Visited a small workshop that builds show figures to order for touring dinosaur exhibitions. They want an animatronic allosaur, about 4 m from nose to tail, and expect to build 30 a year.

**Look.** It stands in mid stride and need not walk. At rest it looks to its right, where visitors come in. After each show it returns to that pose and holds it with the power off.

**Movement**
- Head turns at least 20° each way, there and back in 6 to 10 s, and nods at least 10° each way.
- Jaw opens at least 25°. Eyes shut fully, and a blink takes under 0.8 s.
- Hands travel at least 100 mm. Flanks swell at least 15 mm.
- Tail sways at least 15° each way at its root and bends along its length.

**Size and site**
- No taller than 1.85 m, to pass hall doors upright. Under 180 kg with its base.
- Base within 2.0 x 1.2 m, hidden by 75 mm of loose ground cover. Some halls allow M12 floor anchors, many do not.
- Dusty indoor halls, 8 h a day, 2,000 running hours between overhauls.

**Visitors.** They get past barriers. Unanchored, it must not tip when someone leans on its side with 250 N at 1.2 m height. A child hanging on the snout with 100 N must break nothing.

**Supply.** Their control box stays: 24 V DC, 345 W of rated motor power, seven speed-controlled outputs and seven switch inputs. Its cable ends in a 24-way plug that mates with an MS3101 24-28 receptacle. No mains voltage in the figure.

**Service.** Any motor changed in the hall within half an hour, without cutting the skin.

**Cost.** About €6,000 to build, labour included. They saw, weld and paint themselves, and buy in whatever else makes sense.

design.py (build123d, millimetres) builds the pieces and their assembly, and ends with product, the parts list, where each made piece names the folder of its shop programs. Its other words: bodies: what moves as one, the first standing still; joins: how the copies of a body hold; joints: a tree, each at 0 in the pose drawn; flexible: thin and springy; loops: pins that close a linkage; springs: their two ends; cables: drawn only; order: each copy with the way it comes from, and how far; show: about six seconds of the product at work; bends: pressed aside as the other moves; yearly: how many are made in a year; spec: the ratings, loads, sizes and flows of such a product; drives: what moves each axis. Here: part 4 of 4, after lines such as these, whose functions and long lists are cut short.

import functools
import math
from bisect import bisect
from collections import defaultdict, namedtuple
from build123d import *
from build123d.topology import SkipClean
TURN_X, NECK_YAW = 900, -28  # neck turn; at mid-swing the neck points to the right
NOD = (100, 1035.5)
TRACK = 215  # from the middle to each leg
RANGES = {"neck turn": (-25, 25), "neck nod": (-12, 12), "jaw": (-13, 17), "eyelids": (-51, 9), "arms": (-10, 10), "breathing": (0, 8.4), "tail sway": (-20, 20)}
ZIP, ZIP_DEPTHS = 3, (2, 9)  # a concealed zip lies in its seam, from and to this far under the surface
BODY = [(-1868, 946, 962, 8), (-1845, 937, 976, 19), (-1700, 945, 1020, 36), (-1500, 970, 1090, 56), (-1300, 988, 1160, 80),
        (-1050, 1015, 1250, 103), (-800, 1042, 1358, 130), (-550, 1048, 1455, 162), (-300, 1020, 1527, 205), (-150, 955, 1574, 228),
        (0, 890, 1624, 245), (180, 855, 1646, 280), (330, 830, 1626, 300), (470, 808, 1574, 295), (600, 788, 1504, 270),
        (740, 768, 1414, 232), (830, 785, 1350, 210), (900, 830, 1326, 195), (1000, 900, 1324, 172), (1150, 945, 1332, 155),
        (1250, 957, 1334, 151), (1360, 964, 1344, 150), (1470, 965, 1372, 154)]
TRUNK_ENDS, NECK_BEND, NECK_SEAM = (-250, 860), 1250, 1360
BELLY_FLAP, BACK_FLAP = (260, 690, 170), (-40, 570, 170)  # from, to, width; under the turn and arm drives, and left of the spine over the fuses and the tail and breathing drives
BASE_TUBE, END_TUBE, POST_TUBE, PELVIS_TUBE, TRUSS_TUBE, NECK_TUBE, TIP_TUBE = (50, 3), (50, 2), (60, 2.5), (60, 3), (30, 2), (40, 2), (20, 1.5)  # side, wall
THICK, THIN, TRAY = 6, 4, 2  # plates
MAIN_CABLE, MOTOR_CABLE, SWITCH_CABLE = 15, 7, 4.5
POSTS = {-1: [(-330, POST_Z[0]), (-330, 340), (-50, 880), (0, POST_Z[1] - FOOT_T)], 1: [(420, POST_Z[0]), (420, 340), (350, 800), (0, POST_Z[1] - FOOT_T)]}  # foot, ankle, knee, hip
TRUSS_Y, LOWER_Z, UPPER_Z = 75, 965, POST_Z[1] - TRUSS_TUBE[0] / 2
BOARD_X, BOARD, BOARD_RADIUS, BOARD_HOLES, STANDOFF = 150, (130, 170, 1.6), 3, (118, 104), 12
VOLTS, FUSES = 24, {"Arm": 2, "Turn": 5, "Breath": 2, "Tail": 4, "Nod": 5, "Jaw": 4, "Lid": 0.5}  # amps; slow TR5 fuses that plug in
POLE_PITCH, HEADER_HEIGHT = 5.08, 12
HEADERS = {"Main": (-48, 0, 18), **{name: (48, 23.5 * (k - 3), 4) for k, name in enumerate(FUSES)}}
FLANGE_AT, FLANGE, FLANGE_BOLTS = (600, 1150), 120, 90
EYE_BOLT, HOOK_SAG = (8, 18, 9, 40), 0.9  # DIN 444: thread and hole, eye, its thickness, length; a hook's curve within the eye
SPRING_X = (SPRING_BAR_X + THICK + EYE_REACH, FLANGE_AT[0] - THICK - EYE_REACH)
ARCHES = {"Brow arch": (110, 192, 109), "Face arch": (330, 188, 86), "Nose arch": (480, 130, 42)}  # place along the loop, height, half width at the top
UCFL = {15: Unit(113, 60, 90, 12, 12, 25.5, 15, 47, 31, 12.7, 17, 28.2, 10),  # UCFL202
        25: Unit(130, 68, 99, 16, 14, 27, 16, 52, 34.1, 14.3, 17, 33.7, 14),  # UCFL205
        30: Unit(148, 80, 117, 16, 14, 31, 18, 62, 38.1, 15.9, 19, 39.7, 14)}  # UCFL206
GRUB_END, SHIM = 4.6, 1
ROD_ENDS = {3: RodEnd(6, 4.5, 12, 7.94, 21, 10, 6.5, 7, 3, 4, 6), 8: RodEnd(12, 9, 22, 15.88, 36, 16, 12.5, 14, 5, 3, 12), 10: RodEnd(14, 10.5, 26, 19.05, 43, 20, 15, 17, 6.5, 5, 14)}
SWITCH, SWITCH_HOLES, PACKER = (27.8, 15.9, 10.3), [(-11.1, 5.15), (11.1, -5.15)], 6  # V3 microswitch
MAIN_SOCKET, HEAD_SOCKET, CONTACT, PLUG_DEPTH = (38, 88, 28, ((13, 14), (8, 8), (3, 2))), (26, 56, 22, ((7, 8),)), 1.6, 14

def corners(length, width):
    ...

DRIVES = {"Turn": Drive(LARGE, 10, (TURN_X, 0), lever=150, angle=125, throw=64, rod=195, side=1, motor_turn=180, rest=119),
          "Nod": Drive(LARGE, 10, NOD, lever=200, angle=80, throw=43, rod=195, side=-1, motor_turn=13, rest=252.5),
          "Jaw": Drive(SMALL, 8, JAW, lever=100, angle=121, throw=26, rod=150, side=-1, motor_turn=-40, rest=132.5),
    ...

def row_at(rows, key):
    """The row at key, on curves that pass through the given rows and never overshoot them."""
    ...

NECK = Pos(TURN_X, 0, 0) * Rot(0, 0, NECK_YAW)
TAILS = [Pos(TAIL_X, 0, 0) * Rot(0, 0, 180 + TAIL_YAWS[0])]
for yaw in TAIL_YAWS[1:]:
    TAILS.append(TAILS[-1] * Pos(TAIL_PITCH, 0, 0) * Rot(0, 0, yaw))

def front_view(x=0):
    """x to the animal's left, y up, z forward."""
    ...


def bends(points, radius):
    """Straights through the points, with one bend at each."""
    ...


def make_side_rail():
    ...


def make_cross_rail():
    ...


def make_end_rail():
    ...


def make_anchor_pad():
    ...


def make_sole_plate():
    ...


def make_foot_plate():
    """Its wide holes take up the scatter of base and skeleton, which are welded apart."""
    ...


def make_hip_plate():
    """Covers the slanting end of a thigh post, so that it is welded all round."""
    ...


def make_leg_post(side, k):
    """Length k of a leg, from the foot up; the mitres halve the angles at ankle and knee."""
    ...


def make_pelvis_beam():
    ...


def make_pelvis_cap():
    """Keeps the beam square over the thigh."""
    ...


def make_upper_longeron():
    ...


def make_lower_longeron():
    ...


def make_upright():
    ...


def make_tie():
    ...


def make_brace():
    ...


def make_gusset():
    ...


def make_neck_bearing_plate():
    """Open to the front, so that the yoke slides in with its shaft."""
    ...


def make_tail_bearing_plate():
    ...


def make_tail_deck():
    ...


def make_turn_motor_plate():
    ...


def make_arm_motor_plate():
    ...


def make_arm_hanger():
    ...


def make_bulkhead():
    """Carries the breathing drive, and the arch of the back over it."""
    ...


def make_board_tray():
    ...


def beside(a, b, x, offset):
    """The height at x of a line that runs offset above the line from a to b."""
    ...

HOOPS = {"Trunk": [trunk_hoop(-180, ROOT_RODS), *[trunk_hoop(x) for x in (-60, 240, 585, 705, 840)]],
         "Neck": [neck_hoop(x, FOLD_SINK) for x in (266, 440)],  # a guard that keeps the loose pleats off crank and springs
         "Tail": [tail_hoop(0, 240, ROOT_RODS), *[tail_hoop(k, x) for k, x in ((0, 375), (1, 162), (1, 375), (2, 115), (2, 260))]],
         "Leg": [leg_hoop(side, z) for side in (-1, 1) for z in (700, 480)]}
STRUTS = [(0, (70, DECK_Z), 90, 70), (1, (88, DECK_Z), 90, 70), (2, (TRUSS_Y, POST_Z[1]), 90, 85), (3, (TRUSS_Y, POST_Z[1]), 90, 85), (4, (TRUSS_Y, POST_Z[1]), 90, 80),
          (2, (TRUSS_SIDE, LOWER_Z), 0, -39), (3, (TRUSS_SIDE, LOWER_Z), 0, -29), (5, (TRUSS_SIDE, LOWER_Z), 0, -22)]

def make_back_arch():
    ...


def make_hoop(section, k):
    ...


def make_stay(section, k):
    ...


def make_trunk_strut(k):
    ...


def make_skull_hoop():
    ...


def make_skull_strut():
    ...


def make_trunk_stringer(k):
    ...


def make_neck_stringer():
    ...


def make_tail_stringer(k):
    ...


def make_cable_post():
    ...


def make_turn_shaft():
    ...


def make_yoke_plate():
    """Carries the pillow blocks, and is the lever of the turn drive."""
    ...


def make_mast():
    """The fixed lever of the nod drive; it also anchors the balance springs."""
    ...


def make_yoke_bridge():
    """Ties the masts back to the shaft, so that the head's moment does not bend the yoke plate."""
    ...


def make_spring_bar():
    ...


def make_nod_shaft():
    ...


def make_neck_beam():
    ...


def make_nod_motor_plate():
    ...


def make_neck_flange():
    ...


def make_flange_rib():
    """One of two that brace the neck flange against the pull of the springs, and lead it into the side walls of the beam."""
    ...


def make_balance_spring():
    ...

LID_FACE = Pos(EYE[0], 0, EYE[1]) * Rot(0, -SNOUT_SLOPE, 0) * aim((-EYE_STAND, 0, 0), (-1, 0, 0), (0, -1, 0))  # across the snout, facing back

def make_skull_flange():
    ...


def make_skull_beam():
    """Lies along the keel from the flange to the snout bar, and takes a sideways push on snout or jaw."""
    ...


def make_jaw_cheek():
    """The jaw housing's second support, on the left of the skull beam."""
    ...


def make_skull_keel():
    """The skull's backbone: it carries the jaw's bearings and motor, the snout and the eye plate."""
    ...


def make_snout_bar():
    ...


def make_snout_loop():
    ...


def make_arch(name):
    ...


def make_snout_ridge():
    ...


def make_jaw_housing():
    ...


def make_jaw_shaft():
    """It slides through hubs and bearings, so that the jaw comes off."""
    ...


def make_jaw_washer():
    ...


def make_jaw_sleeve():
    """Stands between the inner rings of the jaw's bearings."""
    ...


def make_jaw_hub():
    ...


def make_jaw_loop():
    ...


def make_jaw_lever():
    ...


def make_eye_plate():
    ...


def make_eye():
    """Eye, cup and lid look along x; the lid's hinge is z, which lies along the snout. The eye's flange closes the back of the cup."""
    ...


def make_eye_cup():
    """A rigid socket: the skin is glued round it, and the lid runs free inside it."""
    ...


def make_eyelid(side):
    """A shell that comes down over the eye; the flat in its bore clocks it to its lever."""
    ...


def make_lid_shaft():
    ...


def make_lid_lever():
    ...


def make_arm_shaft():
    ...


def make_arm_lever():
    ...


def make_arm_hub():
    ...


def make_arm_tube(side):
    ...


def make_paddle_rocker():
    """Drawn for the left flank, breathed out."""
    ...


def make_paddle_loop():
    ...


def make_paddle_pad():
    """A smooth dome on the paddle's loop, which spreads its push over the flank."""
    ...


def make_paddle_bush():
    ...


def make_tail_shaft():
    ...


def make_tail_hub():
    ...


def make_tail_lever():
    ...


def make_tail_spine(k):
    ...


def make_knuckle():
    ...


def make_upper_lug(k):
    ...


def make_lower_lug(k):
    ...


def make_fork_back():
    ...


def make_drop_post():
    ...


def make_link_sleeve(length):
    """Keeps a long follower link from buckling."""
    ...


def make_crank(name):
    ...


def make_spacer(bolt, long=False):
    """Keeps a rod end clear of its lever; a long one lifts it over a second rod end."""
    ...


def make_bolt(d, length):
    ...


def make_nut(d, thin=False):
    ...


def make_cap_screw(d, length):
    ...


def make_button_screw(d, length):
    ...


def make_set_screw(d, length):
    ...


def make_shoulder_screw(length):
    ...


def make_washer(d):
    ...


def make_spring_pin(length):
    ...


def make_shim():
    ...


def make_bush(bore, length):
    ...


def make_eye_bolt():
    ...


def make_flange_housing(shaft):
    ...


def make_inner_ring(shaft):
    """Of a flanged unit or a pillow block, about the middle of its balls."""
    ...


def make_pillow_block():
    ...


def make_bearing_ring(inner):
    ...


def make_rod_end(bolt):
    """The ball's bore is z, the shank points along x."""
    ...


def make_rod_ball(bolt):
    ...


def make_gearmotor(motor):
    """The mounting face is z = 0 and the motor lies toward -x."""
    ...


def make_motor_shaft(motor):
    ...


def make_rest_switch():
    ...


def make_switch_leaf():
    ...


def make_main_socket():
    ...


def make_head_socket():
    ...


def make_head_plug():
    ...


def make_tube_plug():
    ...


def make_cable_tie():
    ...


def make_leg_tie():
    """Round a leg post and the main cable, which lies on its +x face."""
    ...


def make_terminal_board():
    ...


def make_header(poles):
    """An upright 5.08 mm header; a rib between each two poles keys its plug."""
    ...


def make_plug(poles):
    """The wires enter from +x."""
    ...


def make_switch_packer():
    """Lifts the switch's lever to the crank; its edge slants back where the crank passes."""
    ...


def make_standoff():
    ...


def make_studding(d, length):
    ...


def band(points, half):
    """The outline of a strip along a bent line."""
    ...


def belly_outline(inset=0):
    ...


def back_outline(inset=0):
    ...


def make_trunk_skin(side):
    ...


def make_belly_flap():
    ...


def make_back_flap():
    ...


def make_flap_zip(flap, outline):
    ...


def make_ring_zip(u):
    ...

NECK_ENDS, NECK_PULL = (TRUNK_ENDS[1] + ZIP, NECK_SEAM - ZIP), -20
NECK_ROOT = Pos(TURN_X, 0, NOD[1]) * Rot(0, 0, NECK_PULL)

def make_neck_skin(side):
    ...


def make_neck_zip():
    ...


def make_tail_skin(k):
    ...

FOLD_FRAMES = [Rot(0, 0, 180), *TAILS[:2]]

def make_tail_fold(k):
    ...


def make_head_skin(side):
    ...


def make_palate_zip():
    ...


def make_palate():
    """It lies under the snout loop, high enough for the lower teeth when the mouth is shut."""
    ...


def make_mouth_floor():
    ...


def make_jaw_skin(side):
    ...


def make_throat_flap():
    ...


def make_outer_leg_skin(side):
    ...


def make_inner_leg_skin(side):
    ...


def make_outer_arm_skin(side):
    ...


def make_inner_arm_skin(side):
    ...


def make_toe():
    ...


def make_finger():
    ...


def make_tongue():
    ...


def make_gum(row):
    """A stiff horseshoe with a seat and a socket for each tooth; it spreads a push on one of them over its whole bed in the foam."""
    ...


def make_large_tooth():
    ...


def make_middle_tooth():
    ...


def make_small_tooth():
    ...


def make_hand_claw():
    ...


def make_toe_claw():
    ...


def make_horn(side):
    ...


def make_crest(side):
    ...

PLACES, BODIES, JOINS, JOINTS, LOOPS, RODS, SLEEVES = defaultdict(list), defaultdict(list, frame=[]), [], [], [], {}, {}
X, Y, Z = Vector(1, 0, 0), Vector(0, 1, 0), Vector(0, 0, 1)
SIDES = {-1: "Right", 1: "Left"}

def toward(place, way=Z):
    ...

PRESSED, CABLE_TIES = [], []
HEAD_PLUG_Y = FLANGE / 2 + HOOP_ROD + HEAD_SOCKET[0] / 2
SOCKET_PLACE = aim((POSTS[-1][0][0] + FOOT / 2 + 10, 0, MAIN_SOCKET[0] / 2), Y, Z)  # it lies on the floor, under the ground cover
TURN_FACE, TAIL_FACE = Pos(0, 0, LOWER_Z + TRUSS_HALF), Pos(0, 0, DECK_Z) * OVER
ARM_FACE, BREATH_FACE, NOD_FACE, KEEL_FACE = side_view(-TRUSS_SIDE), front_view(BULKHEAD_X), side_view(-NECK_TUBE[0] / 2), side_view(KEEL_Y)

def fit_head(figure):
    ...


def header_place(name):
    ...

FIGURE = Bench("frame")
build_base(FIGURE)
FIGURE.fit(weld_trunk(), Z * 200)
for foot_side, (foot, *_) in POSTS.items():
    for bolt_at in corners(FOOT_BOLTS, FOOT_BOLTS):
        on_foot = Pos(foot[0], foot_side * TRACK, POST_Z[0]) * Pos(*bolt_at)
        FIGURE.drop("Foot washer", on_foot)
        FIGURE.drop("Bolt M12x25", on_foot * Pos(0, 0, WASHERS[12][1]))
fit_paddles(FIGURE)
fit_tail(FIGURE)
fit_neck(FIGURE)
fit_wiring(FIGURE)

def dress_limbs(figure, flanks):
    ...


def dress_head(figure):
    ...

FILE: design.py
def ring_place(u, start):
    low, high, _ = row_at(BODY, u)
    return front_view(start) * Pos(0, (low + high) / 2)


def dress_neck(figure, cuff):
    """The sleeve is zipped to the trunk, to the head and along the throat: it comes off for the neck's drive, the head's bolts and its plug."""
    halves = []
    for side, name in SIDES.items():
        halves.append(figure.put(f"{name} neck skin", NECK_ROOT, toward(NECK_ROOT, Y) * side * 160, Vector(60, side * 250, 0), body="neck", glue=[cuff, *halves]))
    figure.put("Neck zip", NECK_ROOT, -Z * 100, body="neck", glue=halves)


def dress(figure):
    flanks = {}
    for side, name in SIDES.items():
        # Between its second and fifth hoop the flank is glued only above and below, so that it can breathe.
        ribs = [*(f"Trunk hoop {k}-1" for k in (1, 2, 5, 6)), *(f"Trunk stringer {k}-1" for k in ((3, 5) if side > 0 else (2, 4, 6)))]
        flanks[side] = figure.put(f"{name} trunk skin", Location(), Y * side * 500, glue=[*ribs, *flanks.values()])
    for name, way in (("Belly", -Z), ("Back", Z)):
        figure.put(f"{name} flap", Location(), way * 200, glue=figure.put(f"{name} zip", Location(), way * 200, glue=flanks.values()))
    before = figure.put("Tail zip", ring_place(TRUNK_ENDS[0], TRUNK_ENDS[0] - ZIP), toward(TAILS[0], Vector(1500, 100, -200)), glue=flanks.values())
    for k in range(3):
        back = toward(TAILS[k], Vector(1300 - 400 * k, 0, -300 + 100 * k))
        fold = figure.put(f"Tail fold {k + 1}", FOLD_FRAMES[k], back, body=f"tail {k}" if k else "frame", glue=before)
        before = figure.put(f"Tail skin {k + 1}", TAILS[k], back, body=f"tail {k + 1}", glue=[fold, f"Tail hoop {2 * k + 1}-1", f"Tail hoop {2 * k + 2}-1"])
    dress_limbs(figure, flanks)
    figure.put("Collar zip", ring_place(TRUNK_ENDS[1], TRUNK_ENDS[1]), X * 60, toward(NECK, Vector(700, 0, 80)), glue=flanks.values())
    fit_head(figure)
    cheeks = dress_head(figure)
    cuff = figure.copy("Head zip", NECK * ring_place(NECK_SEAM, NECK_ENDS[1] - TURN_X), "neck", glue=cheeks)
    figure.steps.append({"put": [cuff], "in_place": "opened"})
    dress_neck(figure, cuff)


dress(FIGURE)
FLEXING = {"jaw": "Throat flap-1", "arms": "Right inner arm skin-1", "tail sway": "Tail fold 1-1", "tail hinge 2": "Tail fold 2-1", "tail hinge 3": "Tail fold 3-1"}
for joint in JOINTS:
    if joint["name"] in FLEXING:
        joint["flexes"] = FLEXING[joint["name"]]


# ---------------------------------------------------------------- harness
FACES = {"Turn": TURN_FACE, "Arm": ARM_FACE, "Breath": BREATH_FACE, "Tail": TAIL_FACE, "Nod": NOD_FACE, "Jaw": KEEL_FACE, "Lid": LID_FACE}
# Corners on the way to each motor, and to its rest switch.
WAYS = {"Arm": ([(272, -45, 1263), (272, -45, 1150)], [(286, -52, 1263), (286, -52, 1111), (286, -105, 1111)]),
        "Turn": ([(262, -34, 1263), (290, 21, 929)], [(282, -28, 1263), (300, -30, 995), (565, 34, 995)]),
        "Breath": ([(369, -18, 1263)], [(270, -18, 1263), (330, -62, 1475), (429, -62, 1475)]),
        "Tail": ([(236, -5, 1263), (225, 20, 1401)], [(224, 5, 1263), (224, 5, 1315), (-59, 78, 1315)]),
        "Nod": ([(530, 58, 1130), (550, 31, 1223)], [(505, 66, 1120), (515, 60, 1166), (515, -35, 1166), (430, -35, 1120)]),
        "Jaw": ([(690, 74, 1155), (790, 72, 1200), (920, 70, 1125), (920, 19, 1125)], [(700, 84, 1155), (700, 84, 1225), (700, -41, 1225)]),
        "Lid": ([(720, 74, 1145), (800, 84, 1178), (991, 0, 1060)], [(740, 84, 1145), (800, 94, 1178), (960, 50, 1168), (972, -3, 1156)])}
NECK_LANES = {"Nod": -9, "Jaw": 9, "Lid": 0}
NOD_BOW = 1190  # the harness bows up to here between its ties on yoke and neck: 65 of slack, of which the nod takes 17


def run(body, points, d, frame=Location()):
    """A cable's points and directions along straights, with bends of a little over three diameters."""
    path = frame * bends(points, 3.2 * d)
    return [[body, tuple(edge @ t), tuple(edge % t)] for k, edge in enumerate(path.edges()) for t in (0, 1)[bool(k):]]


def main_cable():
    """It is tied to the front of the right leg post and stays with the figure when that is lifted off its base."""
    foot, ankle, knee, hip = band(POSTS[-1], (POST_TUBE[0] + MAIN_CABLE) / 2 + 1)[:4]
    end, entry = ((place * Pos(p)).position for place, p in ((SOCKET_PLACE, (0, 0, -MAIN_SOCKET[1])), (header_place("Main"), (6, 0, HEADER_HEIGHT + 5))))
    z, x = UPPER_Z - 50, entry.X - 50
    points = [end, (end.X, -TRACK, end.Z), (end.X, -TRACK, foot[1] + 25), (foot[0], -TRACK, foot[1] + 110), (ankle[0], -TRACK, ankle[1]), (knee[0], -TRACK, knee[1]),
              (beside(knee[::-1], hip[::-1], z, 0), -TRACK, z), (x, 0, z), (x, 0, entry.Z), entry]
    return run("frame", points, MAIN_CABLE)


def drive_cables(name, to_switch):
    """The lead from the board to a motor or its switch; those to the head part at its plug."""
    drive, face, d = DRIVES[name], FACES[name], SWITCH_CABLE if to_switch else MOTOR_CABLE
    motor = drive.motor
    start = (header_place(name) * Pos(6, POLE_PITCH if to_switch else -POLE_PITCH, HEADER_HEIGHT + 5)).position
    cap = drive.motor_at * Pos(motor.end - motor.length - motor.can_length, motor.offset, -0.8 * motor.can - 0.5)
    terminals = drive.stacked(THIN + PACKER, SWITCH[2]) * Pos(SWITCH[0] / 2 + 2, 1.5, SWITCH[2] / 2)
    way = [*WAYS[name][to_switch], (face * (terminals if to_switch else cap)).position]
    if name not in NECK_LANES:
        return [run("frame", [start, *way], d)]
    y, lane = 8 * to_switch, NECK_LANES[name]
    spine = run("frame", [start, (300, 28 + y, 1275 + lane), (400, 28 + y, 1275 + lane), (535, 28 + y, 1245 + lane), (660 + lane, 28 + y, 1245 + lane), (670 + lane, 28 + y, 1140)], d)
    slack = [["frame", (770, 42 + y, 1070 + lane), (1, 0.2, 0)], ["yoke", tuple((NECK * Pos(27, 53 + y, 1149 + lane)).position), tuple(toward(NECK, X))]]
    bow = ["yoke", tuple((NECK * Pos(NOD[0] + 25 + lane / 2, 58 + y, NOD_BOW + lane)).position), tuple(toward(NECK, X))]
    along_neck = [(185 + lane, 56 + y, 1135), (205 + lane, 56 + y, 1068 + lane), (320, 56 + y, 1068 + lane)]
    if name == "Nod":
        return [[*spine, *slack, bow, *run("neck", [*along_neck, *way], d, NECK)]]
    behind, plug, socket = ((FLANGE_AT[0] + reach * HEAD_SOCKET[1], HEAD_PLUG_Y + (5 if to_switch else -5), FLANGE_AT[1] + (5 if lane else -5)) for reach in (-1.6, -1, 1))
    return [[*spine, *slack, bow, *run("neck", [*along_neck, behind, plug], d, NECK)], run("neck", [socket, *way], d, NECK)]


CABLES = [{"d": MAIN_CABLE, "finish": "black rubber", "through": main_cable()},
          *[{"d": d, "finish": finish, "through": through} for name in DRIVES
            for to_switch, (d, finish) in enumerate(((MOTOR_CABLE, "black rubber"), (SWITCH_CABLE, "grey rubber"))) for through in drive_cables(name, to_switch)]]


def copies(piece, shape):
    return [place * shape for place in PLACES[piece]]


if __name__ == "__main__":
    assembly = Compound(children=[
        *copies("Side rail", make_side_rail()),  # Side rail
        *copies("End rail", make_end_rail()),  # End rail
        *copies("Cross rail", make_cross_rail()),  # Cross rail
        *copies("Anchor pad", make_anchor_pad()),  # Anchor pad
        *copies("Sole plate", make_sole_plate()),  # Sole plate
        *copies("Tube plug", make_tube_plug()),  # Tube plug
        *copies("Pelvis beam", make_pelvis_beam()),  # Pelvis beam
        *copies("Upper longeron", make_upper_longeron()),  # Upper longeron
        *copies("Gusset", make_gusset()),  # Gusset
        *copies("Pelvis cap", make_pelvis_cap()),  # Pelvis cap
        *copies("Upright", make_upright()),  # Upright
        *copies("Lower longeron", make_lower_longeron()),  # Lower longeron
        *copies("Brace", make_brace()),  # Brace
        *copies("Arm hanger", make_arm_hanger()),  # Arm hanger
        *copies("Tie", make_tie()),  # Tie
        *copies("Cable post", make_cable_post()),  # Cable post
        *copies("Turn motor plate", make_turn_motor_plate()),  # Turn motor plate
        *copies("Arm motor plate", make_arm_motor_plate()),  # Arm motor plate
        *copies("Neck bearing plate", make_neck_bearing_plate()),  # Neck bearing plate
        *copies("Tail bearing plate", make_tail_bearing_plate()),  # Tail bearing plate
        *copies("Tail deck", make_tail_deck()),  # Tail deck
        *copies("Board tray", make_board_tray()),  # Board tray
        *copies("Bulkhead", make_bulkhead()),  # Bulkhead
        *copies("Trunk hoop 3", make_hoop("Trunk", 2)),  # Trunk hoop 3
        *copies("Trunk stay 3", make_stay("Trunk", 2)),  # Trunk stay 3
        *copies("Trunk hoop 4", make_hoop("Trunk", 3)),  # Trunk hoop 4
        *copies("Trunk stay 4", make_stay("Trunk", 3)),  # Trunk stay 4
        *copies("Trunk hoop 5", make_hoop("Trunk", 4)),  # Trunk hoop 5
        *copies("Trunk stay 5", make_stay("Trunk", 4)),  # Trunk stay 5
        *copies("Trunk hoop 6", make_hoop("Trunk", 5)),  # Trunk hoop 6
        *copies("Trunk stay 6", make_stay("Trunk", 5)),  # Trunk stay 6
        *copies("Trunk hoop 2", make_hoop("Trunk", 1)),  # Trunk hoop 2
        *copies("Trunk stay 2", make_stay("Trunk", 1)),  # Trunk stay 2
        *copies("Trunk hoop 1", make_hoop("Trunk", 0)),  # Trunk hoop 1
        *copies("Trunk stay 1", make_stay("Trunk", 0)),  # Trunk stay 1
        *copies("Back arch", make_back_arch()),  # Back arch
        *copies("Trunk strut 1", make_trunk_strut(0)),  # Trunk strut 1
        *copies("Trunk strut 2", make_trunk_strut(1)),  # Trunk strut 2
        *copies("Trunk strut 3", make_trunk_strut(2)),  # Trunk strut 3
        *copies("Trunk strut 4", make_trunk_strut(3)),  # Trunk strut 4
        *copies("Trunk strut 5", make_trunk_strut(4)),  # Trunk strut 5
        *copies("Trunk strut 6", make_trunk_strut(5)),  # Trunk strut 6
        *copies("Trunk strut 7", make_trunk_strut(6)),  # Trunk strut 7
        *copies("Trunk strut 8", make_trunk_strut(7)),  # Trunk strut 8
        *copies("Trunk stringer 1", make_trunk_stringer(0)),  # Trunk stringer 1
        *copies("Trunk stringer 2", make_trunk_stringer(1)),  # Trunk stringer 2
        *copies("Trunk stringer 3", make_trunk_stringer(2)),  # Trunk stringer 3
        *copies("Trunk stringer 4", make_trunk_stringer(3)),  # Trunk stringer 4
        *copies("Trunk stringer 5", make_trunk_stringer(4)),  # Trunk stringer 5
        *copies("Trunk stringer 6", make_trunk_stringer(5)),  # Trunk stringer 6
        *copies("Hip plate", make_hip_plate()),  # Hip plate
        *copies("Right thigh post", make_leg_post(-1, 2)),  # Right thigh post
        *copies("Right shin post", make_leg_post(-1, 1)),  # Right shin post
        *copies("Leg hoop 1", make_hoop("Leg", 0)),  # Leg hoop 1
        *copies("Leg stay 1", make_stay("Leg", 0)),  # Leg stay 1
        *copies("Leg hoop 2", make_hoop("Leg", 1)),  # Leg hoop 2
        *copies("Leg stay 2", make_stay("Leg", 1)),  # Leg stay 2
        *copies("Right ankle post", make_leg_post(-1, 0)),  # Right ankle post
        *copies("Foot plate", make_foot_plate()),  # Foot plate
        *copies("Left thigh post", make_leg_post(1, 2)),  # Left thigh post
        *copies("Left shin post", make_leg_post(1, 1)),  # Left shin post
        *copies("Leg hoop 3", make_hoop("Leg", 2)),  # Leg hoop 3
        *copies("Leg stay 3", make_stay("Leg", 2)),  # Leg stay 3
        *copies("Leg hoop 4", make_hoop("Leg", 3)),  # Leg hoop 4
        *copies("Leg stay 4", make_stay("Leg", 3)),  # Leg stay 4
        *copies("Left ankle post", make_leg_post(1, 0)),  # Left ankle post
        *copies("Foot washer", make_washer(12)),  # Foot washer

        *copies("Bolt M12x25", make_bolt(12, 25)),  # Bolt M12x25
        *copies("Breath motor", make_gearmotor(DRIVES["Breath"].motor)),  # Breath motor
        *copies("Breath motor shaft", make_motor_shaft(DRIVES["Breath"].motor)),  # Breath motor shaft
        *copies("Screw M6x12", make_button_screw(6, 12)),  # Screw M6x12
        *copies("Switch packer", make_switch_packer()),  # Switch packer
        *copies("Rest switch", make_rest_switch()),  # Rest switch
        *copies("Switch leaf", make_switch_leaf()),  # Switch leaf
        *copies("Washer M5", make_washer(5)),  # Washer M5
        *copies("Screw M5x10", make_button_screw(5, 10)),  # Screw M5x10
        *copies("Screw M3x16", make_button_screw(3, 16)),  # Screw M3x16
        *copies("Short crank", make_crank("Arm")),  # Short crank
        *copies("Set screw M5x10", make_set_screw(5, 10)),  # Set screw M5x10
        *copies("Paddle rocker", make_paddle_rocker()),  # Paddle rocker
        *copies("Paddle loop", make_paddle_loop()),  # Paddle loop
        *copies("Paddle pad", make_paddle_pad()),  # Paddle pad
        *copies("Paddle bush", make_paddle_bush()),  # Paddle bush
        *copies("Paddle pin", make_shoulder_screw(16)),  # Paddle pin
        *copies("Nut M6", make_nut(6)),  # Nut M6
        *copies("Breath rod", make_studding(*RODS["Breath rod"])),  # Breath rod
        *copies("Thin nut M8", make_nut(8, thin=True)),  # Thin nut M8
        *copies("Rod end M8", make_rod_end(8)),  # Rod end M8
        *copies("Rod ball M8", make_rod_ball(8)),  # Rod ball M8
        *copies("Spacer M8", make_spacer(8)),  # Spacer M8
        *copies("Cap screw M8x25", make_cap_screw(8, 25)),  # Cap screw M8x25
        *copies("Long spacer", make_spacer(8, long=True)),  # Long spacer
        *copies("Cap screw M8x40", make_cap_screw(8, 40)),  # Cap screw M8x40
        *copies("Tail motor", make_gearmotor(DRIVES["Tail"].motor)),  # Tail motor
        *copies("Tail motor shaft", make_motor_shaft(DRIVES["Tail"].motor)),  # Tail motor shaft
        *copies("Tail crank", make_crank("Tail")),  # Tail crank
        *copies("Tail spine 1", make_tail_spine(0)),  # Tail spine 1
        *copies("Tail hub", make_tail_hub()),  # Tail hub
        *copies("Tail shaft", make_tail_shaft()),  # Tail shaft
        *copies("Spring pin 5x40", make_spring_pin(40)),  # Spring pin 5x40
        *copies("Tail lever", make_tail_lever()),  # Tail lever
        *copies("Tail hoop 1", make_hoop("Tail", 0)),  # Tail hoop 1
        *copies("Tail stay 1", make_stay("Tail", 0)),  # Tail stay 1
        *copies("Tail hoop 2", make_hoop("Tail", 1)),  # Tail hoop 2
        *copies("Tail stay 2", make_stay("Tail", 1)),  # Tail stay 2
        *copies("Tail stringer 1", make_tail_stringer(0)),  # Tail stringer 1
        *copies("Drop post", make_drop_post()),  # Drop post
        *copies("Knuckle", make_knuckle()),  # Knuckle
        *copies("Tail bush", make_bush(8, 12)),  # Tail bush
        *copies("Flanged unit 25", make_flange_housing(25)),  # Flanged unit 25
        *copies("Inner ring 25", make_inner_ring(25)),  # Inner ring 25
        *copies("Bolt M14x35", make_bolt(14, 35)),  # Bolt M14x35
        *copies("Nut M14", make_nut(14)),  # Nut M14
        *copies("Grub screw", make_set_screw(6, 6)),  # Grub screw
        *copies("Tail rod", make_studding(*RODS["Tail rod"])),  # Tail rod
        *copies("Thin nut M10", make_nut(10, thin=True)),  # Thin nut M10
        *copies("Rod end M10", make_rod_end(10)),  # Rod end M10
        *copies("Rod ball M10", make_rod_ball(10)),  # Rod ball M10
        *copies("Spacer M10", make_spacer(10)),  # Spacer M10
        *copies("Shim", make_shim()),  # Shim
        *copies("Cap screw M10x30", make_cap_screw(10, 30)),  # Cap screw M10x30
        *copies("Tail spine 2", make_tail_spine(1)),  # Tail spine 2
        *copies("Fork back", make_fork_back()),  # Fork back
        *copies("Upper lug 1", make_upper_lug(1)),  # Upper lug 1
        *copies("Lower lug 1", make_lower_lug(1)),  # Lower lug 1
        *copies("Tail hoop 3", make_hoop("Tail", 2)),  # Tail hoop 3
        *copies("Tail stay 3", make_stay("Tail", 2)),  # Tail stay 3
        *copies("Tail hoop 4", make_hoop("Tail", 3)),  # Tail hoop 4
        *copies("Tail stay 4", make_stay("Tail", 3)),  # Tail stay 4
        *copies("Tail stringer 2", make_tail_stringer(1)),  # Tail stringer 2
        *copies("Tail pin", make_shoulder_screw(50)),  # Tail pin
        *copies("Tail spine 3", make_tail_spine(2)),  # Tail spine 3
        *copies("Upper lug 2", make_upper_lug(2)),  # Upper lug 2
        *copies("Lower lug 2", make_lower_lug(2)),  # Lower lug 2
        *copies("Tail hoop 5", make_hoop("Tail", 4)),  # Tail hoop 5
        *copies("Tail stay 5", make_stay("Tail", 4)),  # Tail stay 5
        *copies("Tail hoop 6", make_hoop("Tail", 5)),  # Tail hoop 6
        *copies("Tail stay 6", make_stay("Tail", 5)),  # Tail stay 6
        *copies("Tail stringer 3", make_tail_stringer(2)),  # Tail stringer 3
        *copies("Tail link 1", make_studding(*RODS["Tail link 1"])),  # Tail link 1
        *copies("Link sleeve 1", make_link_sleeve(SLEEVES["Link sleeve 1"])),  # Link sleeve 1
        *copies("Tail link 2", make_studding(*RODS["Tail link 2"])),  # Tail link 2
        *copies("Link sleeve 2", make_link_sleeve(SLEEVES["Link sleeve 2"])),  # Link sleeve 2
        *copies("Turn motor", make_gearmotor(DRIVES["Turn"].motor)),  # Turn motor
        *copies("Turn motor shaft", make_motor_shaft(DRIVES["Turn"].motor)),  # Turn motor shaft
        *copies("Turn crank", make_crank("Turn")),  # Turn crank
        *copies("Arm shaft", make_arm_shaft()),  # Arm shaft
        *copies("Arm lever", make_arm_lever()),  # Arm lever
        *copies("Flanged unit 15", make_flange_housing(15)),  # Flanged unit 15
        *copies("Inner ring 15", make_inner_ring(15)),  # Inner ring 15
        *copies("Bolt M10x30", make_bolt(10, 30)),  # Bolt M10x30
        *copies("Nut M10", make_nut(10)),  # Nut M10
        *copies("Arm motor", make_gearmotor(DRIVES["Arm"].motor)),  # Arm motor
        *copies("Arm motor shaft", make_motor_shaft(DRIVES["Arm"].motor)),  # Arm motor shaft
        *copies("Arm rod", make_studding(*RODS["Arm rod"])),  # Arm rod
        *copies("Arm hub", make_arm_hub()),  # Arm hub
        *copies("Right arm tube", make_arm_tube(-1)),  # Right arm tube
        *copies("Spring pin 5x28", make_spring_pin(28)),  # Spring pin 5x28
        *copies("Left arm tube", make_arm_tube(1)),  # Left arm tube
        *copies("Yoke plate", make_yoke_plate()),  # Yoke plate
        *copies("Turn shaft", make_turn_shaft()),  # Turn shaft
        *copies("Mast", make_mast()),  # Mast
        *copies("Yoke bridge", make_yoke_bridge()),  # Yoke bridge
        *copies("Spring bar", make_spring_bar()),  # Spring bar
        *copies("Eye bolt", make_eye_bolt()),  # Eye bolt
        *copies("Nut M8", make_nut(8)),  # Nut M8
        *copies("Flanged unit 30", make_flange_housing(30)),  # Flanged unit 30
        *copies("Inner ring 30", make_inner_ring(30)),  # Inner ring 30
        *copies("Turn rod", make_studding(*RODS["Turn rod"])),  # Turn rod
        *copies("Neck beam", make_neck_beam()),  # Neck beam
        *copies("Nod shaft", make_nod_shaft()),  # Nod shaft
        *copies("Neck flange", make_neck_flange()),  # Neck flange
        *copies("Flange rib", make_flange_rib()),  # Flange rib
        *copies("Nod motor plate", make_nod_motor_plate()),  # Nod motor plate
        *copies("Neck hoop 1", make_hoop("Neck", 0)),  # Neck hoop 1
        *copies("Neck stay 1", make_stay("Neck", 0)),  # Neck stay 1
        *copies("Neck hoop 2", make_hoop("Neck", 1)),  # Neck hoop 2
        *copies("Neck stay 2", make_stay("Neck", 1)),  # Neck stay 2
        *copies("Neck stringer", make_neck_stringer()),  # Neck stringer
        *copies("Nod motor", make_gearmotor(DRIVES["Nod"].motor)),  # Nod motor
        *copies("Nod motor shaft", make_motor_shaft(DRIVES["Nod"].motor)),  # Nod motor shaft
        *copies("Nod crank", make_crank("Nod")),  # Nod crank
        *copies("Pillow block", make_pillow_block()),  # Pillow block
        *copies("Pillow ring", make_inner_ring(25)),  # Pillow ring
        *copies("Washer M10", make_washer(10)),  # Washer M10
        *copies("Bolt M10x35", make_bolt(10, 35)),  # Bolt M10x35
        *copies("Nod rod", make_studding(*RODS["Nod rod"])),  # Nod rod
        *copies("Balance spring", make_balance_spring()),  # Balance spring
        *copies("Main socket", make_main_socket()),  # Main socket
        *copies("Leg tie", make_leg_tie()),  # Leg tie
        *copies("Screw M3x8", make_button_screw(3, 8)),  # Screw M3x8
        *copies("Standoff", make_standoff()),  # Standoff
        *copies("Screw M3x6", make_button_screw(3, 6)),  # Screw M3x6
        *copies("Terminal board", make_terminal_board()),  # Terminal board
        *copies("Main header", make_header(HEADERS["Main"][2])),  # Main header
        *copies("Main plug", make_plug(HEADERS["Main"][2])),  # Main plug
        *copies("Drive header", make_header(4)),  # Drive header
        *copies("Drive plug", make_plug(4)),  # Drive plug
        *copies("Cable tie", make_cable_tie()),  # Cable tie
        *copies("Right trunk skin", make_trunk_skin(-1)),  # Right trunk skin
        *copies("Left trunk skin", make_trunk_skin(1)),  # Left trunk skin
        *copies("Belly flap", make_belly_flap()),  # Belly flap
        *copies("Back flap", make_back_flap()),  # Back flap
        *copies("Belly zip", make_flap_zip(BELLY_FLAP, belly_outline)),  # Belly zip
        *copies("Back zip", make_flap_zip(BACK_FLAP, back_outline)),  # Back zip
        *copies("Tail zip", make_ring_zip(TRUNK_ENDS[0])),  # Tail zip
        *copies("Tail fold 1", make_tail_fold(0)),  # Tail fold 1
        *copies("Tail skin 1", make_tail_skin(0)),  # Tail skin 1
        *copies("Tail fold 2", make_tail_fold(1)),  # Tail fold 2
        *copies("Tail skin 2", make_tail_skin(1)),  # Tail skin 2
        *copies("Tail fold 3", make_tail_fold(2)),  # Tail fold 3
        *copies("Tail skin 3", make_tail_skin(2)),  # Tail skin 3
        *copies("Right inner leg skin", make_inner_leg_skin(-1)),  # Right inner leg skin
        *copies("Right outer leg skin", make_outer_leg_skin(-1)),  # Right outer leg skin
        *copies("Toe", make_toe()),  # Toe
        *copies("Toe claw", make_toe_claw()),  # Toe claw
        *copies("Right inner arm skin", make_inner_arm_skin(-1)),  # Right inner arm skin
        *copies("Right outer arm skin", make_outer_arm_skin(-1)),  # Right outer arm skin
        *copies("Finger", make_finger()),  # Finger
        *copies("Hand claw", make_hand_claw()),  # Hand claw
        *copies("Left inner leg skin", make_inner_leg_skin(1)),  # Left inner leg skin
        *copies("Left outer leg skin", make_outer_leg_skin(1)),  # Left outer leg skin
        *copies("Left inner arm skin", make_inner_arm_skin(1)),  # Left inner arm skin
        *copies("Left outer arm skin", make_outer_arm_skin(1)),  # Left outer arm skin
        *copies("Collar zip", make_ring_zip(TRUNK_ENDS[1])),  # Collar zip
        *copies("Skull keel", make_skull_keel()),  # Skull keel
        *copies("Skull flange", make_skull_flange()),  # Skull flange
        *copies("Jaw housing", make_jaw_housing()),  # Jaw housing
        *copies("Snout bar", make_snout_bar()),  # Snout bar
        *copies("Skull beam", make_skull_beam()),  # Skull beam
        *copies("Jaw cheek", make_jaw_cheek()),  # Jaw cheek
        *copies("Snout loop", make_snout_loop()),  # Snout loop
        *copies("Eye plate", make_eye_plate()),  # Eye plate
        *copies("Brow arch", make_arch("Brow arch")),  # Brow arch
        *copies("Face arch", make_arch("Face arch")),  # Face arch
        *copies("Nose arch", make_arch("Nose arch")),  # Nose arch
        *copies("Snout ridge", make_snout_ridge()),  # Snout ridge
        *copies("Skull hoop", make_skull_hoop()),  # Skull hoop
        *copies("Skull strut", make_skull_strut()),  # Skull strut
        *copies("Jaw motor", make_gearmotor(DRIVES["Jaw"].motor)),  # Jaw motor
        *copies("Jaw motor shaft", make_motor_shaft(DRIVES["Jaw"].motor)),  # Jaw motor shaft
        *copies("Jaw crank", make_crank("Jaw")),  # Jaw crank
        *copies("Lid motor", make_gearmotor(DRIVES["Lid"].motor)),  # Lid motor
        *copies("Lid motor shaft", make_motor_shaft(DRIVES["Lid"].motor)),  # Lid motor shaft
        *copies("Lid crank", make_crank("Lid")),  # Lid crank
        *copies("Set screw M3x5", make_set_screw(3, 5)),  # Set screw M3x5
        *copies("Lid bush", make_bush(4, 8)),  # Lid bush
        *copies("Lid lever", make_lid_lever()),  # Lid lever
        *copies("Lid shaft", make_lid_shaft()),  # Lid shaft
        *copies("Eye cup", make_eye_cup()),  # Eye cup
        *copies("Eye", make_eye()),  # Eye
        *copies("Right eyelid", make_eyelid(-1)),  # Right eyelid
        *copies("Left eyelid", make_eyelid(1)),  # Left eyelid
        *copies("Screw M3x12", make_button_screw(3, 12)),  # Screw M3x12
        *copies("Lid rod", make_studding(*RODS["Lid rod"])),  # Lid rod
        *copies("Thin nut M3", make_nut(3, thin=True)),  # Thin nut M3
        *copies("Rod end M3", make_rod_end(3)),  # Rod end M3
        *copies("Rod ball M3", make_rod_ball(3)),  # Rod ball M3
        *copies("Spacer M3", make_spacer(3)),  # Spacer M3
        *copies("Cap screw M3x16", make_cap_screw(3, 16)),  # Cap screw M3x16
        *copies("Long spacer M3", make_spacer(3, long=True)),  # Long spacer M3
        *copies("Cap screw M3x25", make_cap_screw(3, 25)),  # Cap screw M3x25
        *copies("Jaw sleeve", make_jaw_sleeve()),  # Jaw sleeve
        *copies("Jaw bearing", make_bearing_ring(inner=False)),  # Jaw bearing
        *copies("Jaw bearing ring", make_bearing_ring(inner=True)),  # Jaw bearing ring
        *copies("Jaw loop", make_jaw_loop()),  # Jaw loop
        *copies("Jaw hub", make_jaw_hub()),  # Jaw hub
        *copies("Jaw lever", make_jaw_lever()),  # Jaw lever
        *copies("Jaw washer", make_jaw_washer()),  # Jaw washer
        *copies("Jaw shaft", make_jaw_shaft()),  # Jaw shaft
        *copies("Jaw rod", make_studding(*RODS["Jaw rod"])),  # Jaw rod
        *copies("Bolt M10x20", make_bolt(10, 20)),  # Bolt M10x20
        *copies("Head socket", make_head_socket()),  # Head socket
        *copies("Head plug", make_head_plug()),  # Head plug
        *copies("Right head skin", make_head_skin(-1)),  # Right head skin
        *copies("Right horn", make_horn(-1)),  # Right horn
        *copies("Right crest", make_crest(-1)),  # Right crest
        *copies("Left head skin", make_head_skin(1)),  # Left head skin
        *copies("Left horn", make_horn(1)),  # Left horn
        *copies("Left crest", make_crest(1)),  # Left crest
        *copies("Palate", make_palate()),  # Palate
        *copies("Palate zip", make_palate_zip()),  # Palate zip
        *copies("Upper gum", make_gum("Upper")),  # Upper gum
        *copies("Lower gum", make_gum("Lower")),  # Lower gum
        *copies("Throat flap", make_throat_flap()),  # Throat flap
        *copies("Right jaw skin", make_jaw_skin(-1)),  # Right jaw skin
        *copies("Left jaw skin", make_jaw_skin(1)),  # Left jaw skin
        *copies("Mouth floor", make_mouth_floor()),  # Mouth floor
        *copies("Tongue", make_tongue()),  # Tongue
        *copies("Small tooth", make_small_tooth()),  # Small tooth
        *copies("Middle tooth", make_middle_tooth()),  # Middle tooth
        *copies("Large tooth", make_large_tooth()),  # Large tooth
        *copies("Head zip", make_ring_zip(NECK_SEAM)),  # Head zip
        *copies("Right neck skin", make_neck_skin(-1)),  # Right neck skin
        *copies("Left neck skin", make_neck_skin(1)),  # Left neck skin
        *copies("Neck zip", make_neck_zip()),  # Neck zip
    ])


def made(material, finish, *names):
    return {name: {"folder": name.lower().replace(" ", "_"), "material": material, "finish": finish} for name in names}


def numbered(name, count):
    return [f"{name} {k + 1}" for k in range(count)]


def paired(*names):
    return [f"{side} {name}" for name in names for side in SIDES.values()]


def bought(name, material, finish, grams, *threads):
    """threads: male or not, diameter, from, to."""
    pitches = {3: 0.5, 6: 1, 8: 1.25, 10: 1.5}
    return {"bought": name, "material": material, "finish": finish, "grams": grams,
            "threads": [{"male": male, "d": d, "pitch": pitches[d], "from": start, "to": end} for male, d, start, end in threads]}


def gearmotor(name, rating, grams):
    motor = DRIVES[name].motor
    return {f"{name} motor": bought(rating, "aluminium", "dark grey paint", grams, *[(False, motor.screw, (*p, 0), (*p, -motor.deep)) for p in corners(*motor.holes)]),
            f"{name} motor shaft": bought(rating, "steel", "bright steel", {14: 90, 12: 57, 6: 8}[motor.shaft])}


def housed_bearing(housing, ring, name, shaft, grams):
    unit = UCFL[shaft]
    z = unit.ring - unit.short - GRUB_END
    return {housing: bought(name, "cast iron", "green paint", grams[0]),
            ring: bought(name, "bearing steel 100Cr6", "bright steel", grams[1], (False, 6, (0, -unit.rim / 2, z), (0, -shaft / 2, z)))}


def rod_end(bolt, rating, grams):
    end, name = ROD_ENDS[bolt], f"rod end bearing PHS{bolt}, {rating} kN"
    return {f"Rod end M{bolt}": bought(name, "zinc steel", "zinc steel", grams[0], (False, bolt, (end.reach, 0, 0), (end.reach - end.tapped, 0, 0))),
            f"Rod ball M{bolt}": bought(name, "bearing steel", "chrome", grams[1])}


def drive(joint, name, torque, rpm):
    """What the gearmotor gives at the joint at mid-swing, where the linkage is weakest and fastest."""
    ratio = DRIVES[name].lever / DRIVES[name].throw
    return {"joint": joint, "by": [f"{name} motor-1", f"{name} motor shaft-1"], "rated": round(0.95 * torque * ratio, 1), "peak": round(1.9 * torque * ratio, 1), "speed": round(6 * rpm / ratio)}


# Joint, watts, ratio of worm and spur stages, output rpm, rated N m, grams.
MOTORS = {"Turn": ("neck turn", 80, 375, 8, 30, 2400), "Nod": ("neck nod", 80, 200, 15, 21, 2400), "Jaw": ("jaw", 60, 60, 50, 7, 1350), "Lid": ("eyelids", 5, 60, 100, 0.18, 147),
          "Arm": ("arms", 30, 200, 15, 7, 1150), "Breath": ("breathing", 30, 250, 12, 8, 1150), "Tail": ("tail sway", 60, 300, 10, 20, 2200)}
STANDARDS = {"Bolt": "ISO4017", "Screw": "ISO7380", "Cap screw": "ISO4762", "Set screw": "ISO4026", "Nut": "ISO4032", "Thin nut": "ISO4035", "Washer": "ISO7089"}
ZIPS = {**{name: (length, "#627047 cloth") for name, length in (("Belly zip", 1200), ("Back zip", 1650), ("Tail zip", 1500), ("Collar zip", 1450), ("Head zip", 1050), ("Neck zip", 550))},
        "Palate zip": (360, "#8c2420 cloth")}
MICROSWITCH = "lever microswitch V3, lever 26 mm, 5 A 250 V"

product = {
    "name": "Animatronic allosaur, 4 m",
    "yearly": 30,
    "pieces": {
        **made("mild steel S235", "black paint", "Side rail", "End rail", "Cross rail", "Anchor pad", "Sole plate"),
        **made("mild steel S235", "grey paint", "Foot plate", "Hip plate", *paired("ankle post", "shin post", "thigh post"), "Pelvis beam", "Pelvis cap", "Cable post", "Upper longeron", "Lower longeron",
               "Upright", "Tie", "Brace", "Gusset", "Neck bearing plate", "Tail bearing plate", "Tail deck", "Turn motor plate", "Arm motor plate", "Arm hanger", "Bulkhead", "Board tray",
               *[name for section, hoops in HOOPS.items() for kind in ("hoop", "stay") for name in numbered(f"{section} {kind}", len(hoops))],
               "Back arch", *numbered("Trunk strut", len(STRUTS)), *numbered("Trunk stringer", 6), "Neck stringer", *numbered("Tail stringer", 3), "Yoke plate", "Mast", "Yoke bridge", "Spring bar", "Neck beam", "Nod motor plate", "Neck flange",
               "Flange rib", "Skull flange", "Skull keel", "Skull beam", "Snout bar", *ARCHES, "Snout ridge", "Jaw housing", "Jaw cheek", "Jaw hub", "Jaw lever", "Eye plate", "Skull hoop", "Skull strut",
               "Arm lever", "Arm hub", "Paddle rocker", "Paddle loop", "Tail hub", "Tail lever", *numbered("Tail spine", 3), "Knuckle", "Fork back",
               *numbered("Upper lug", 2), *numbered("Lower lug", 2)),
        **made("structural steel S355", "grey paint", *paired("arm tube"), "Snout loop", "Jaw loop", "Drop post"),
        **made("structural steel S355", "bright steel", "Turn shaft", "Nod shaft", "Tail shaft"),
        **made("steel C45", "bright steel", "Jaw shaft", "Arm shaft"),
        **made("stainless steel 304", "stainless steel", "Lid shaft"),
        **made("alloy steel 42CrMo4", "zinc steel", "Turn crank", "Nod crank", "Tail crank"),
        **made("mild steel S235", "zinc steel", "Jaw crank", "Lid crank", "Short crank", "Lid lever", "Switch packer", *SLEEVES),
        **made("free-cutting steel 11SMnPb30", "zinc steel", "Spacer M3", "Spacer M8", "Spacer M10", "Long spacer", "Long spacer M3", "Jaw washer", "Jaw sleeve"),
        **made("brass C360", "brass", "Paddle bush"),
        **made("spring steel", "blackened steel", "Balance spring"),
        **made("FR4", "green plastic", "Terminal board"),
        # Each section then gets its hide, of stretch fabric soaked in coloured silicone; like any coat it is not drawn. Seams, sockets and beds stay bare foam.
        **made("foam", "#627047 rubber", *paired("trunk skin", "neck skin", "head skin"), "Belly flap", "Back flap", *numbered("Tail skin", 3), *numbered("Tail fold", 3)),
        **made("foam", "#6a724b rubber", *paired("outer leg skin", "inner leg skin", "outer arm skin", "inner arm skin"), "Toe", "Finger"),
        **made("foam", "#a3946c rubber", *paired("jaw skin"), "Throat flap"),
        **made("foam", "#8c2420 rubber", "Palate", "Mouth floor"),
        **made("foam", "#b8352c rubber", "Tongue"),
        **made("resin", "#f1e6c8 plastic", "Large tooth", "Middle tooth", "Small tooth", "Hand claw", "Toe claw"),
        **made("resin", "#77774e plastic", *paired("horn", "eyelid"), "Eye cup"),
        **made("resin", "#d09a2c plastic", "Eye"),
        **made("PA12", "#a83a30 plastic", "Upper gum", "Lower gum"),
        **made("PA12", "white plastic", "Paddle pad"),
        **made("PA12", "#a9a578 plastic", *paired("crest")),
        **{name: {"bought": f"{STANDARDS[kind]} {size}"} for name in PLACES for kind, _, size in [name.rpartition(" ")] if kind in STANDARDS},
        **{name: {"bought": f"ROD M{d}x{length}"} for name, (d, length) in RODS.items()},
        **{piece: entry for name, (_, watts, ratio, rpm, torque, grams) in MOTORS.items()
           for piece, entry in gearmotor(name, f"worm gear motor 24 V {watts} W, {ratio}:1, {rpm} rpm, {torque} N m, with thermal cut-out", grams).items()},
        **housed_bearing("Flanged unit 15", "Inner ring 15", "two-bolt flange ball bearing UCFL202", 15, (400, 90)),
        **housed_bearing("Flanged unit 25", "Inner ring 25", "two-bolt flange ball bearing UCFL205", 25, (535, 86)),
        **housed_bearing("Flanged unit 30", "Inner ring 30", "two-bolt flange ball bearing UCFL206", 30, (790, 140)),
        **housed_bearing("Pillow block", "Pillow ring", "pedestal ball bearing UCP205", 25, (715, 86)),
        **rod_end(3, 2.4, (4.5, 1.5)), **rod_end(8, 10, (33, 10)), **rod_end(10, 14, (55, 17)),
        "Grub screw": {"bought": "ISO4026 M6x6"},
        "Jaw bearing": {"bought": "BEARING 6001"}, "Jaw bearing ring": {"bought": "BEARING 6001"},
        "Tail bush": bought("flanged sintered bush 8 x 12 x 12, flange 16 x 2", "sintered bronze", "bronze", 6),
        "Lid bush": bought("flanged sintered bush 4 x 8 x 8, flange 12 x 2", "sintered bronze", "bronze", 3),
        "Tail pin": bought("shoulder screw 8 x 50, M6, ISO 7379, 12.9", "steel", "blackened steel", 27, (True, 6, (0, 0, 0), (0, 0, -11))),
        "Paddle pin": bought("shoulder screw 8 x 16, M6, ISO 7379, 12.9", "steel", "blackened steel", 13, (True, 6, (0, 0, 0), (0, 0, -11))),
        "Eye bolt": bought("swing bolt DIN 444 LB M8 x 40, 8.8, zinc-plated", "steel", "zinc steel", 24, (True, 8, (0, 0, -11), (0, 0, -EYE_BOLT[3]))),
        "Rest switch": bought(MICROSWITCH, "pbt", "black plastic", 6),
        "Switch leaf": {**bought(MICROSWITCH, "stainless spring steel 301", "stainless steel", 0.5), "flexible": True},
        "Foot washer": bought("heavy clamping washer DIN 6340 for M12, 35 x 5, hardened and tempered", "steel", "blackened steel", 33),
        **{f"Spring pin 5x{length}": bought(f"slotted spring pin ISO 8752 5 x {length}, heavy duty, 17.54 kN", "spring steel", "oiled spring steel", grams) for length, grams in ((28, 2.6), (40, 3.7))},
        "Leg tie": bought("nylon cable tie, 370 mm long, 7.6 mm wide, 540 N", "pa66", "natural white nylon", 5),
        "Tube plug": bought("ribbed tube end plug for tube 50 x 50 x 2.6-4", "polyethylene", "black plastic", 15),
        "Cable tie": bought("nylon cable tie, 200 mm long, 4.8 mm wide, 220 N", "pa66", "natural white nylon", 1.5),
        **{name: bought(f"concealed open-end zip No. 5 on polyester cloth tape, {length} mm", "cloth", finish, length / 50) for name, (length, finish) in ZIPS.items()},
        "Shim": bought("shim washer DIN 988, 10 x 16 x 1", "steel", "bright steel", 1),
        "Standoff": bought("hexagon standoff M3 x 12, brass", "brass", "brass", 2, (False, 3, (0, 0, 0), (0, 0, STANDOFF))),
        **{f"{kind} {half}": bought(f"pluggable terminal connector, keyed, {poles} poles, 5.08 mm, 12 A", "PA66", "green plastic", poles * grams)
           for kind, poles in (("Main", HEADERS["Main"][2]), ("Drive", 4)) for half, grams in (("header", 0.5), ("plug", 2))},
        "Main socket": bought("circular power connector MS3101 24-28, keyed cable socket, 24 pins for 1.5 mm2, 13 A", "aluminium", "nickel", 110),
        **{half: bought("circular in-line connector, keyed, 8 pins for 1.5 mm2, 13 A", "PA66", "black plastic", 25) for half in ("Head socket", "Head plug")},
    },
    "bodies": BODIES,
    # The welds are MIG, and all screws and nuts go in with medium threadlocker. Bare foam is glued with contact adhesive, and a strip of hide bridges each seam and each zip's tape.
    # Teeth, eyes and lids are glued with epoxy. Zips open both trunk flaps, the neck, the root of the tail and the palate, to reach drives, springs, bolts and fuses.
    "joins": JOINS,
    "joints": sorted(JOINTS, key=lambda joint: list(RANGES).index(joint["name"]) if joint["name"] in RANGES else len(RANGES)),
    "loops": LOOPS,
    "bends": PRESSED,
    "springs": [{"copy": f"Balance spring-{k + 1}", "from": ["yoke", tuple(place.position)], "to": ["neck", tuple((place * Pos(0, 0, SPRING_X[1] - SPRING_X[0])).position)]}
                for k, place in enumerate(PLACES["Balance spring"])],
    "drives": [drive(joint, name, torque, rpm) for name, (joint, _, _, rpm, torque, _) in MOTORS.items()],
    # Supply: one rail, 24 V DC and 42 A (1 kW), fused at 35 A in the control box, which stands apart with the infrared sensor and the speaker.
    # The box holds a low-side speed driver for each motor, an input for each rest switch, and the latching stop button, whose contactor cuts the rail.
    # Each driver starts softly, limits its motor to the peak current and trips after 2 s there; each motor has a thermal cut-out; the fuses clear shorts.
    # The main cable, 18 x 1.5 mm2, runs from the main socket (one 13 A pin a core) up the right leg to J1 (12 A a pole): 1 to 7 the drivers, 8 to 11 the rail, 12 to 18 the inputs.
    # All motors together draw 14.4 A, and 28.8 A at their peak: 7.2 A in each rail core. The leads to jaw and eyelids pass through the head's plug (8 pins, 13 A).
    # The worms hold the pose, so there are no brakes; the cranks never reverse, so there are no encoders; there is no fan.
    # Each drive has a header, with a fuse and a freewheel diode; pins 1 and 2 feed its motor (2 x 1.5 mm2), pins 3 and 4 read its rest switch (2 x 0.5 mm2). Rated and peak:
    #   arms       1.3 and 2.5 A, fuse 2 A, J2, driver J1.1, input J1.12      neck nod  3.3 and 6.7 A, fuse 5 A,   J6, driver J1.5, input J1.16
    #   neck turn  3.3 and 6.7 A, fuse 5 A, J3, driver J1.2, input J1.13      jaw       2.5 and 5 A,   fuse 4 A,   J7, driver J1.6, input J1.17
    #   breathing  1.3 and 2.5 A, fuse 2 A, J4, driver J1.3, input J1.14      eyelids   0.2 and 0.4 A, fuse 0.5 A, J8, driver J1.7, input J1.18
    #   tail sway  2.5 and 5 A,   fuse 4 A, J5, driver J1.4, input J1.15
    "cables": CABLES,
    "order": FIGURE.steps,
    "show": [{"move": {"neck nod": 11, "neck turn": 20, "jaw": -12, "tail sway": 18, "arms": 9, "breathing": 8, "eyelids": -48}, "seconds": 2},
             {"move": {"jaw": 16, "eyelids": 8, "arms": -9, "tail sway": 0, "breathing": 0}, "seconds": 1.5},
             {"move": {"neck turn": -20, "neck nod": -8, "jaw": -12, "tail sway": -18, "arms": 9, "breathing": 8, "eyelids": -48}, "seconds": 2.5},
             {"move": {name: 0 for name in RANGES}, "seconds": 1.5}],
    "spec": {"grams": 135000, "volts": VOLTS, "watts": 345},
}
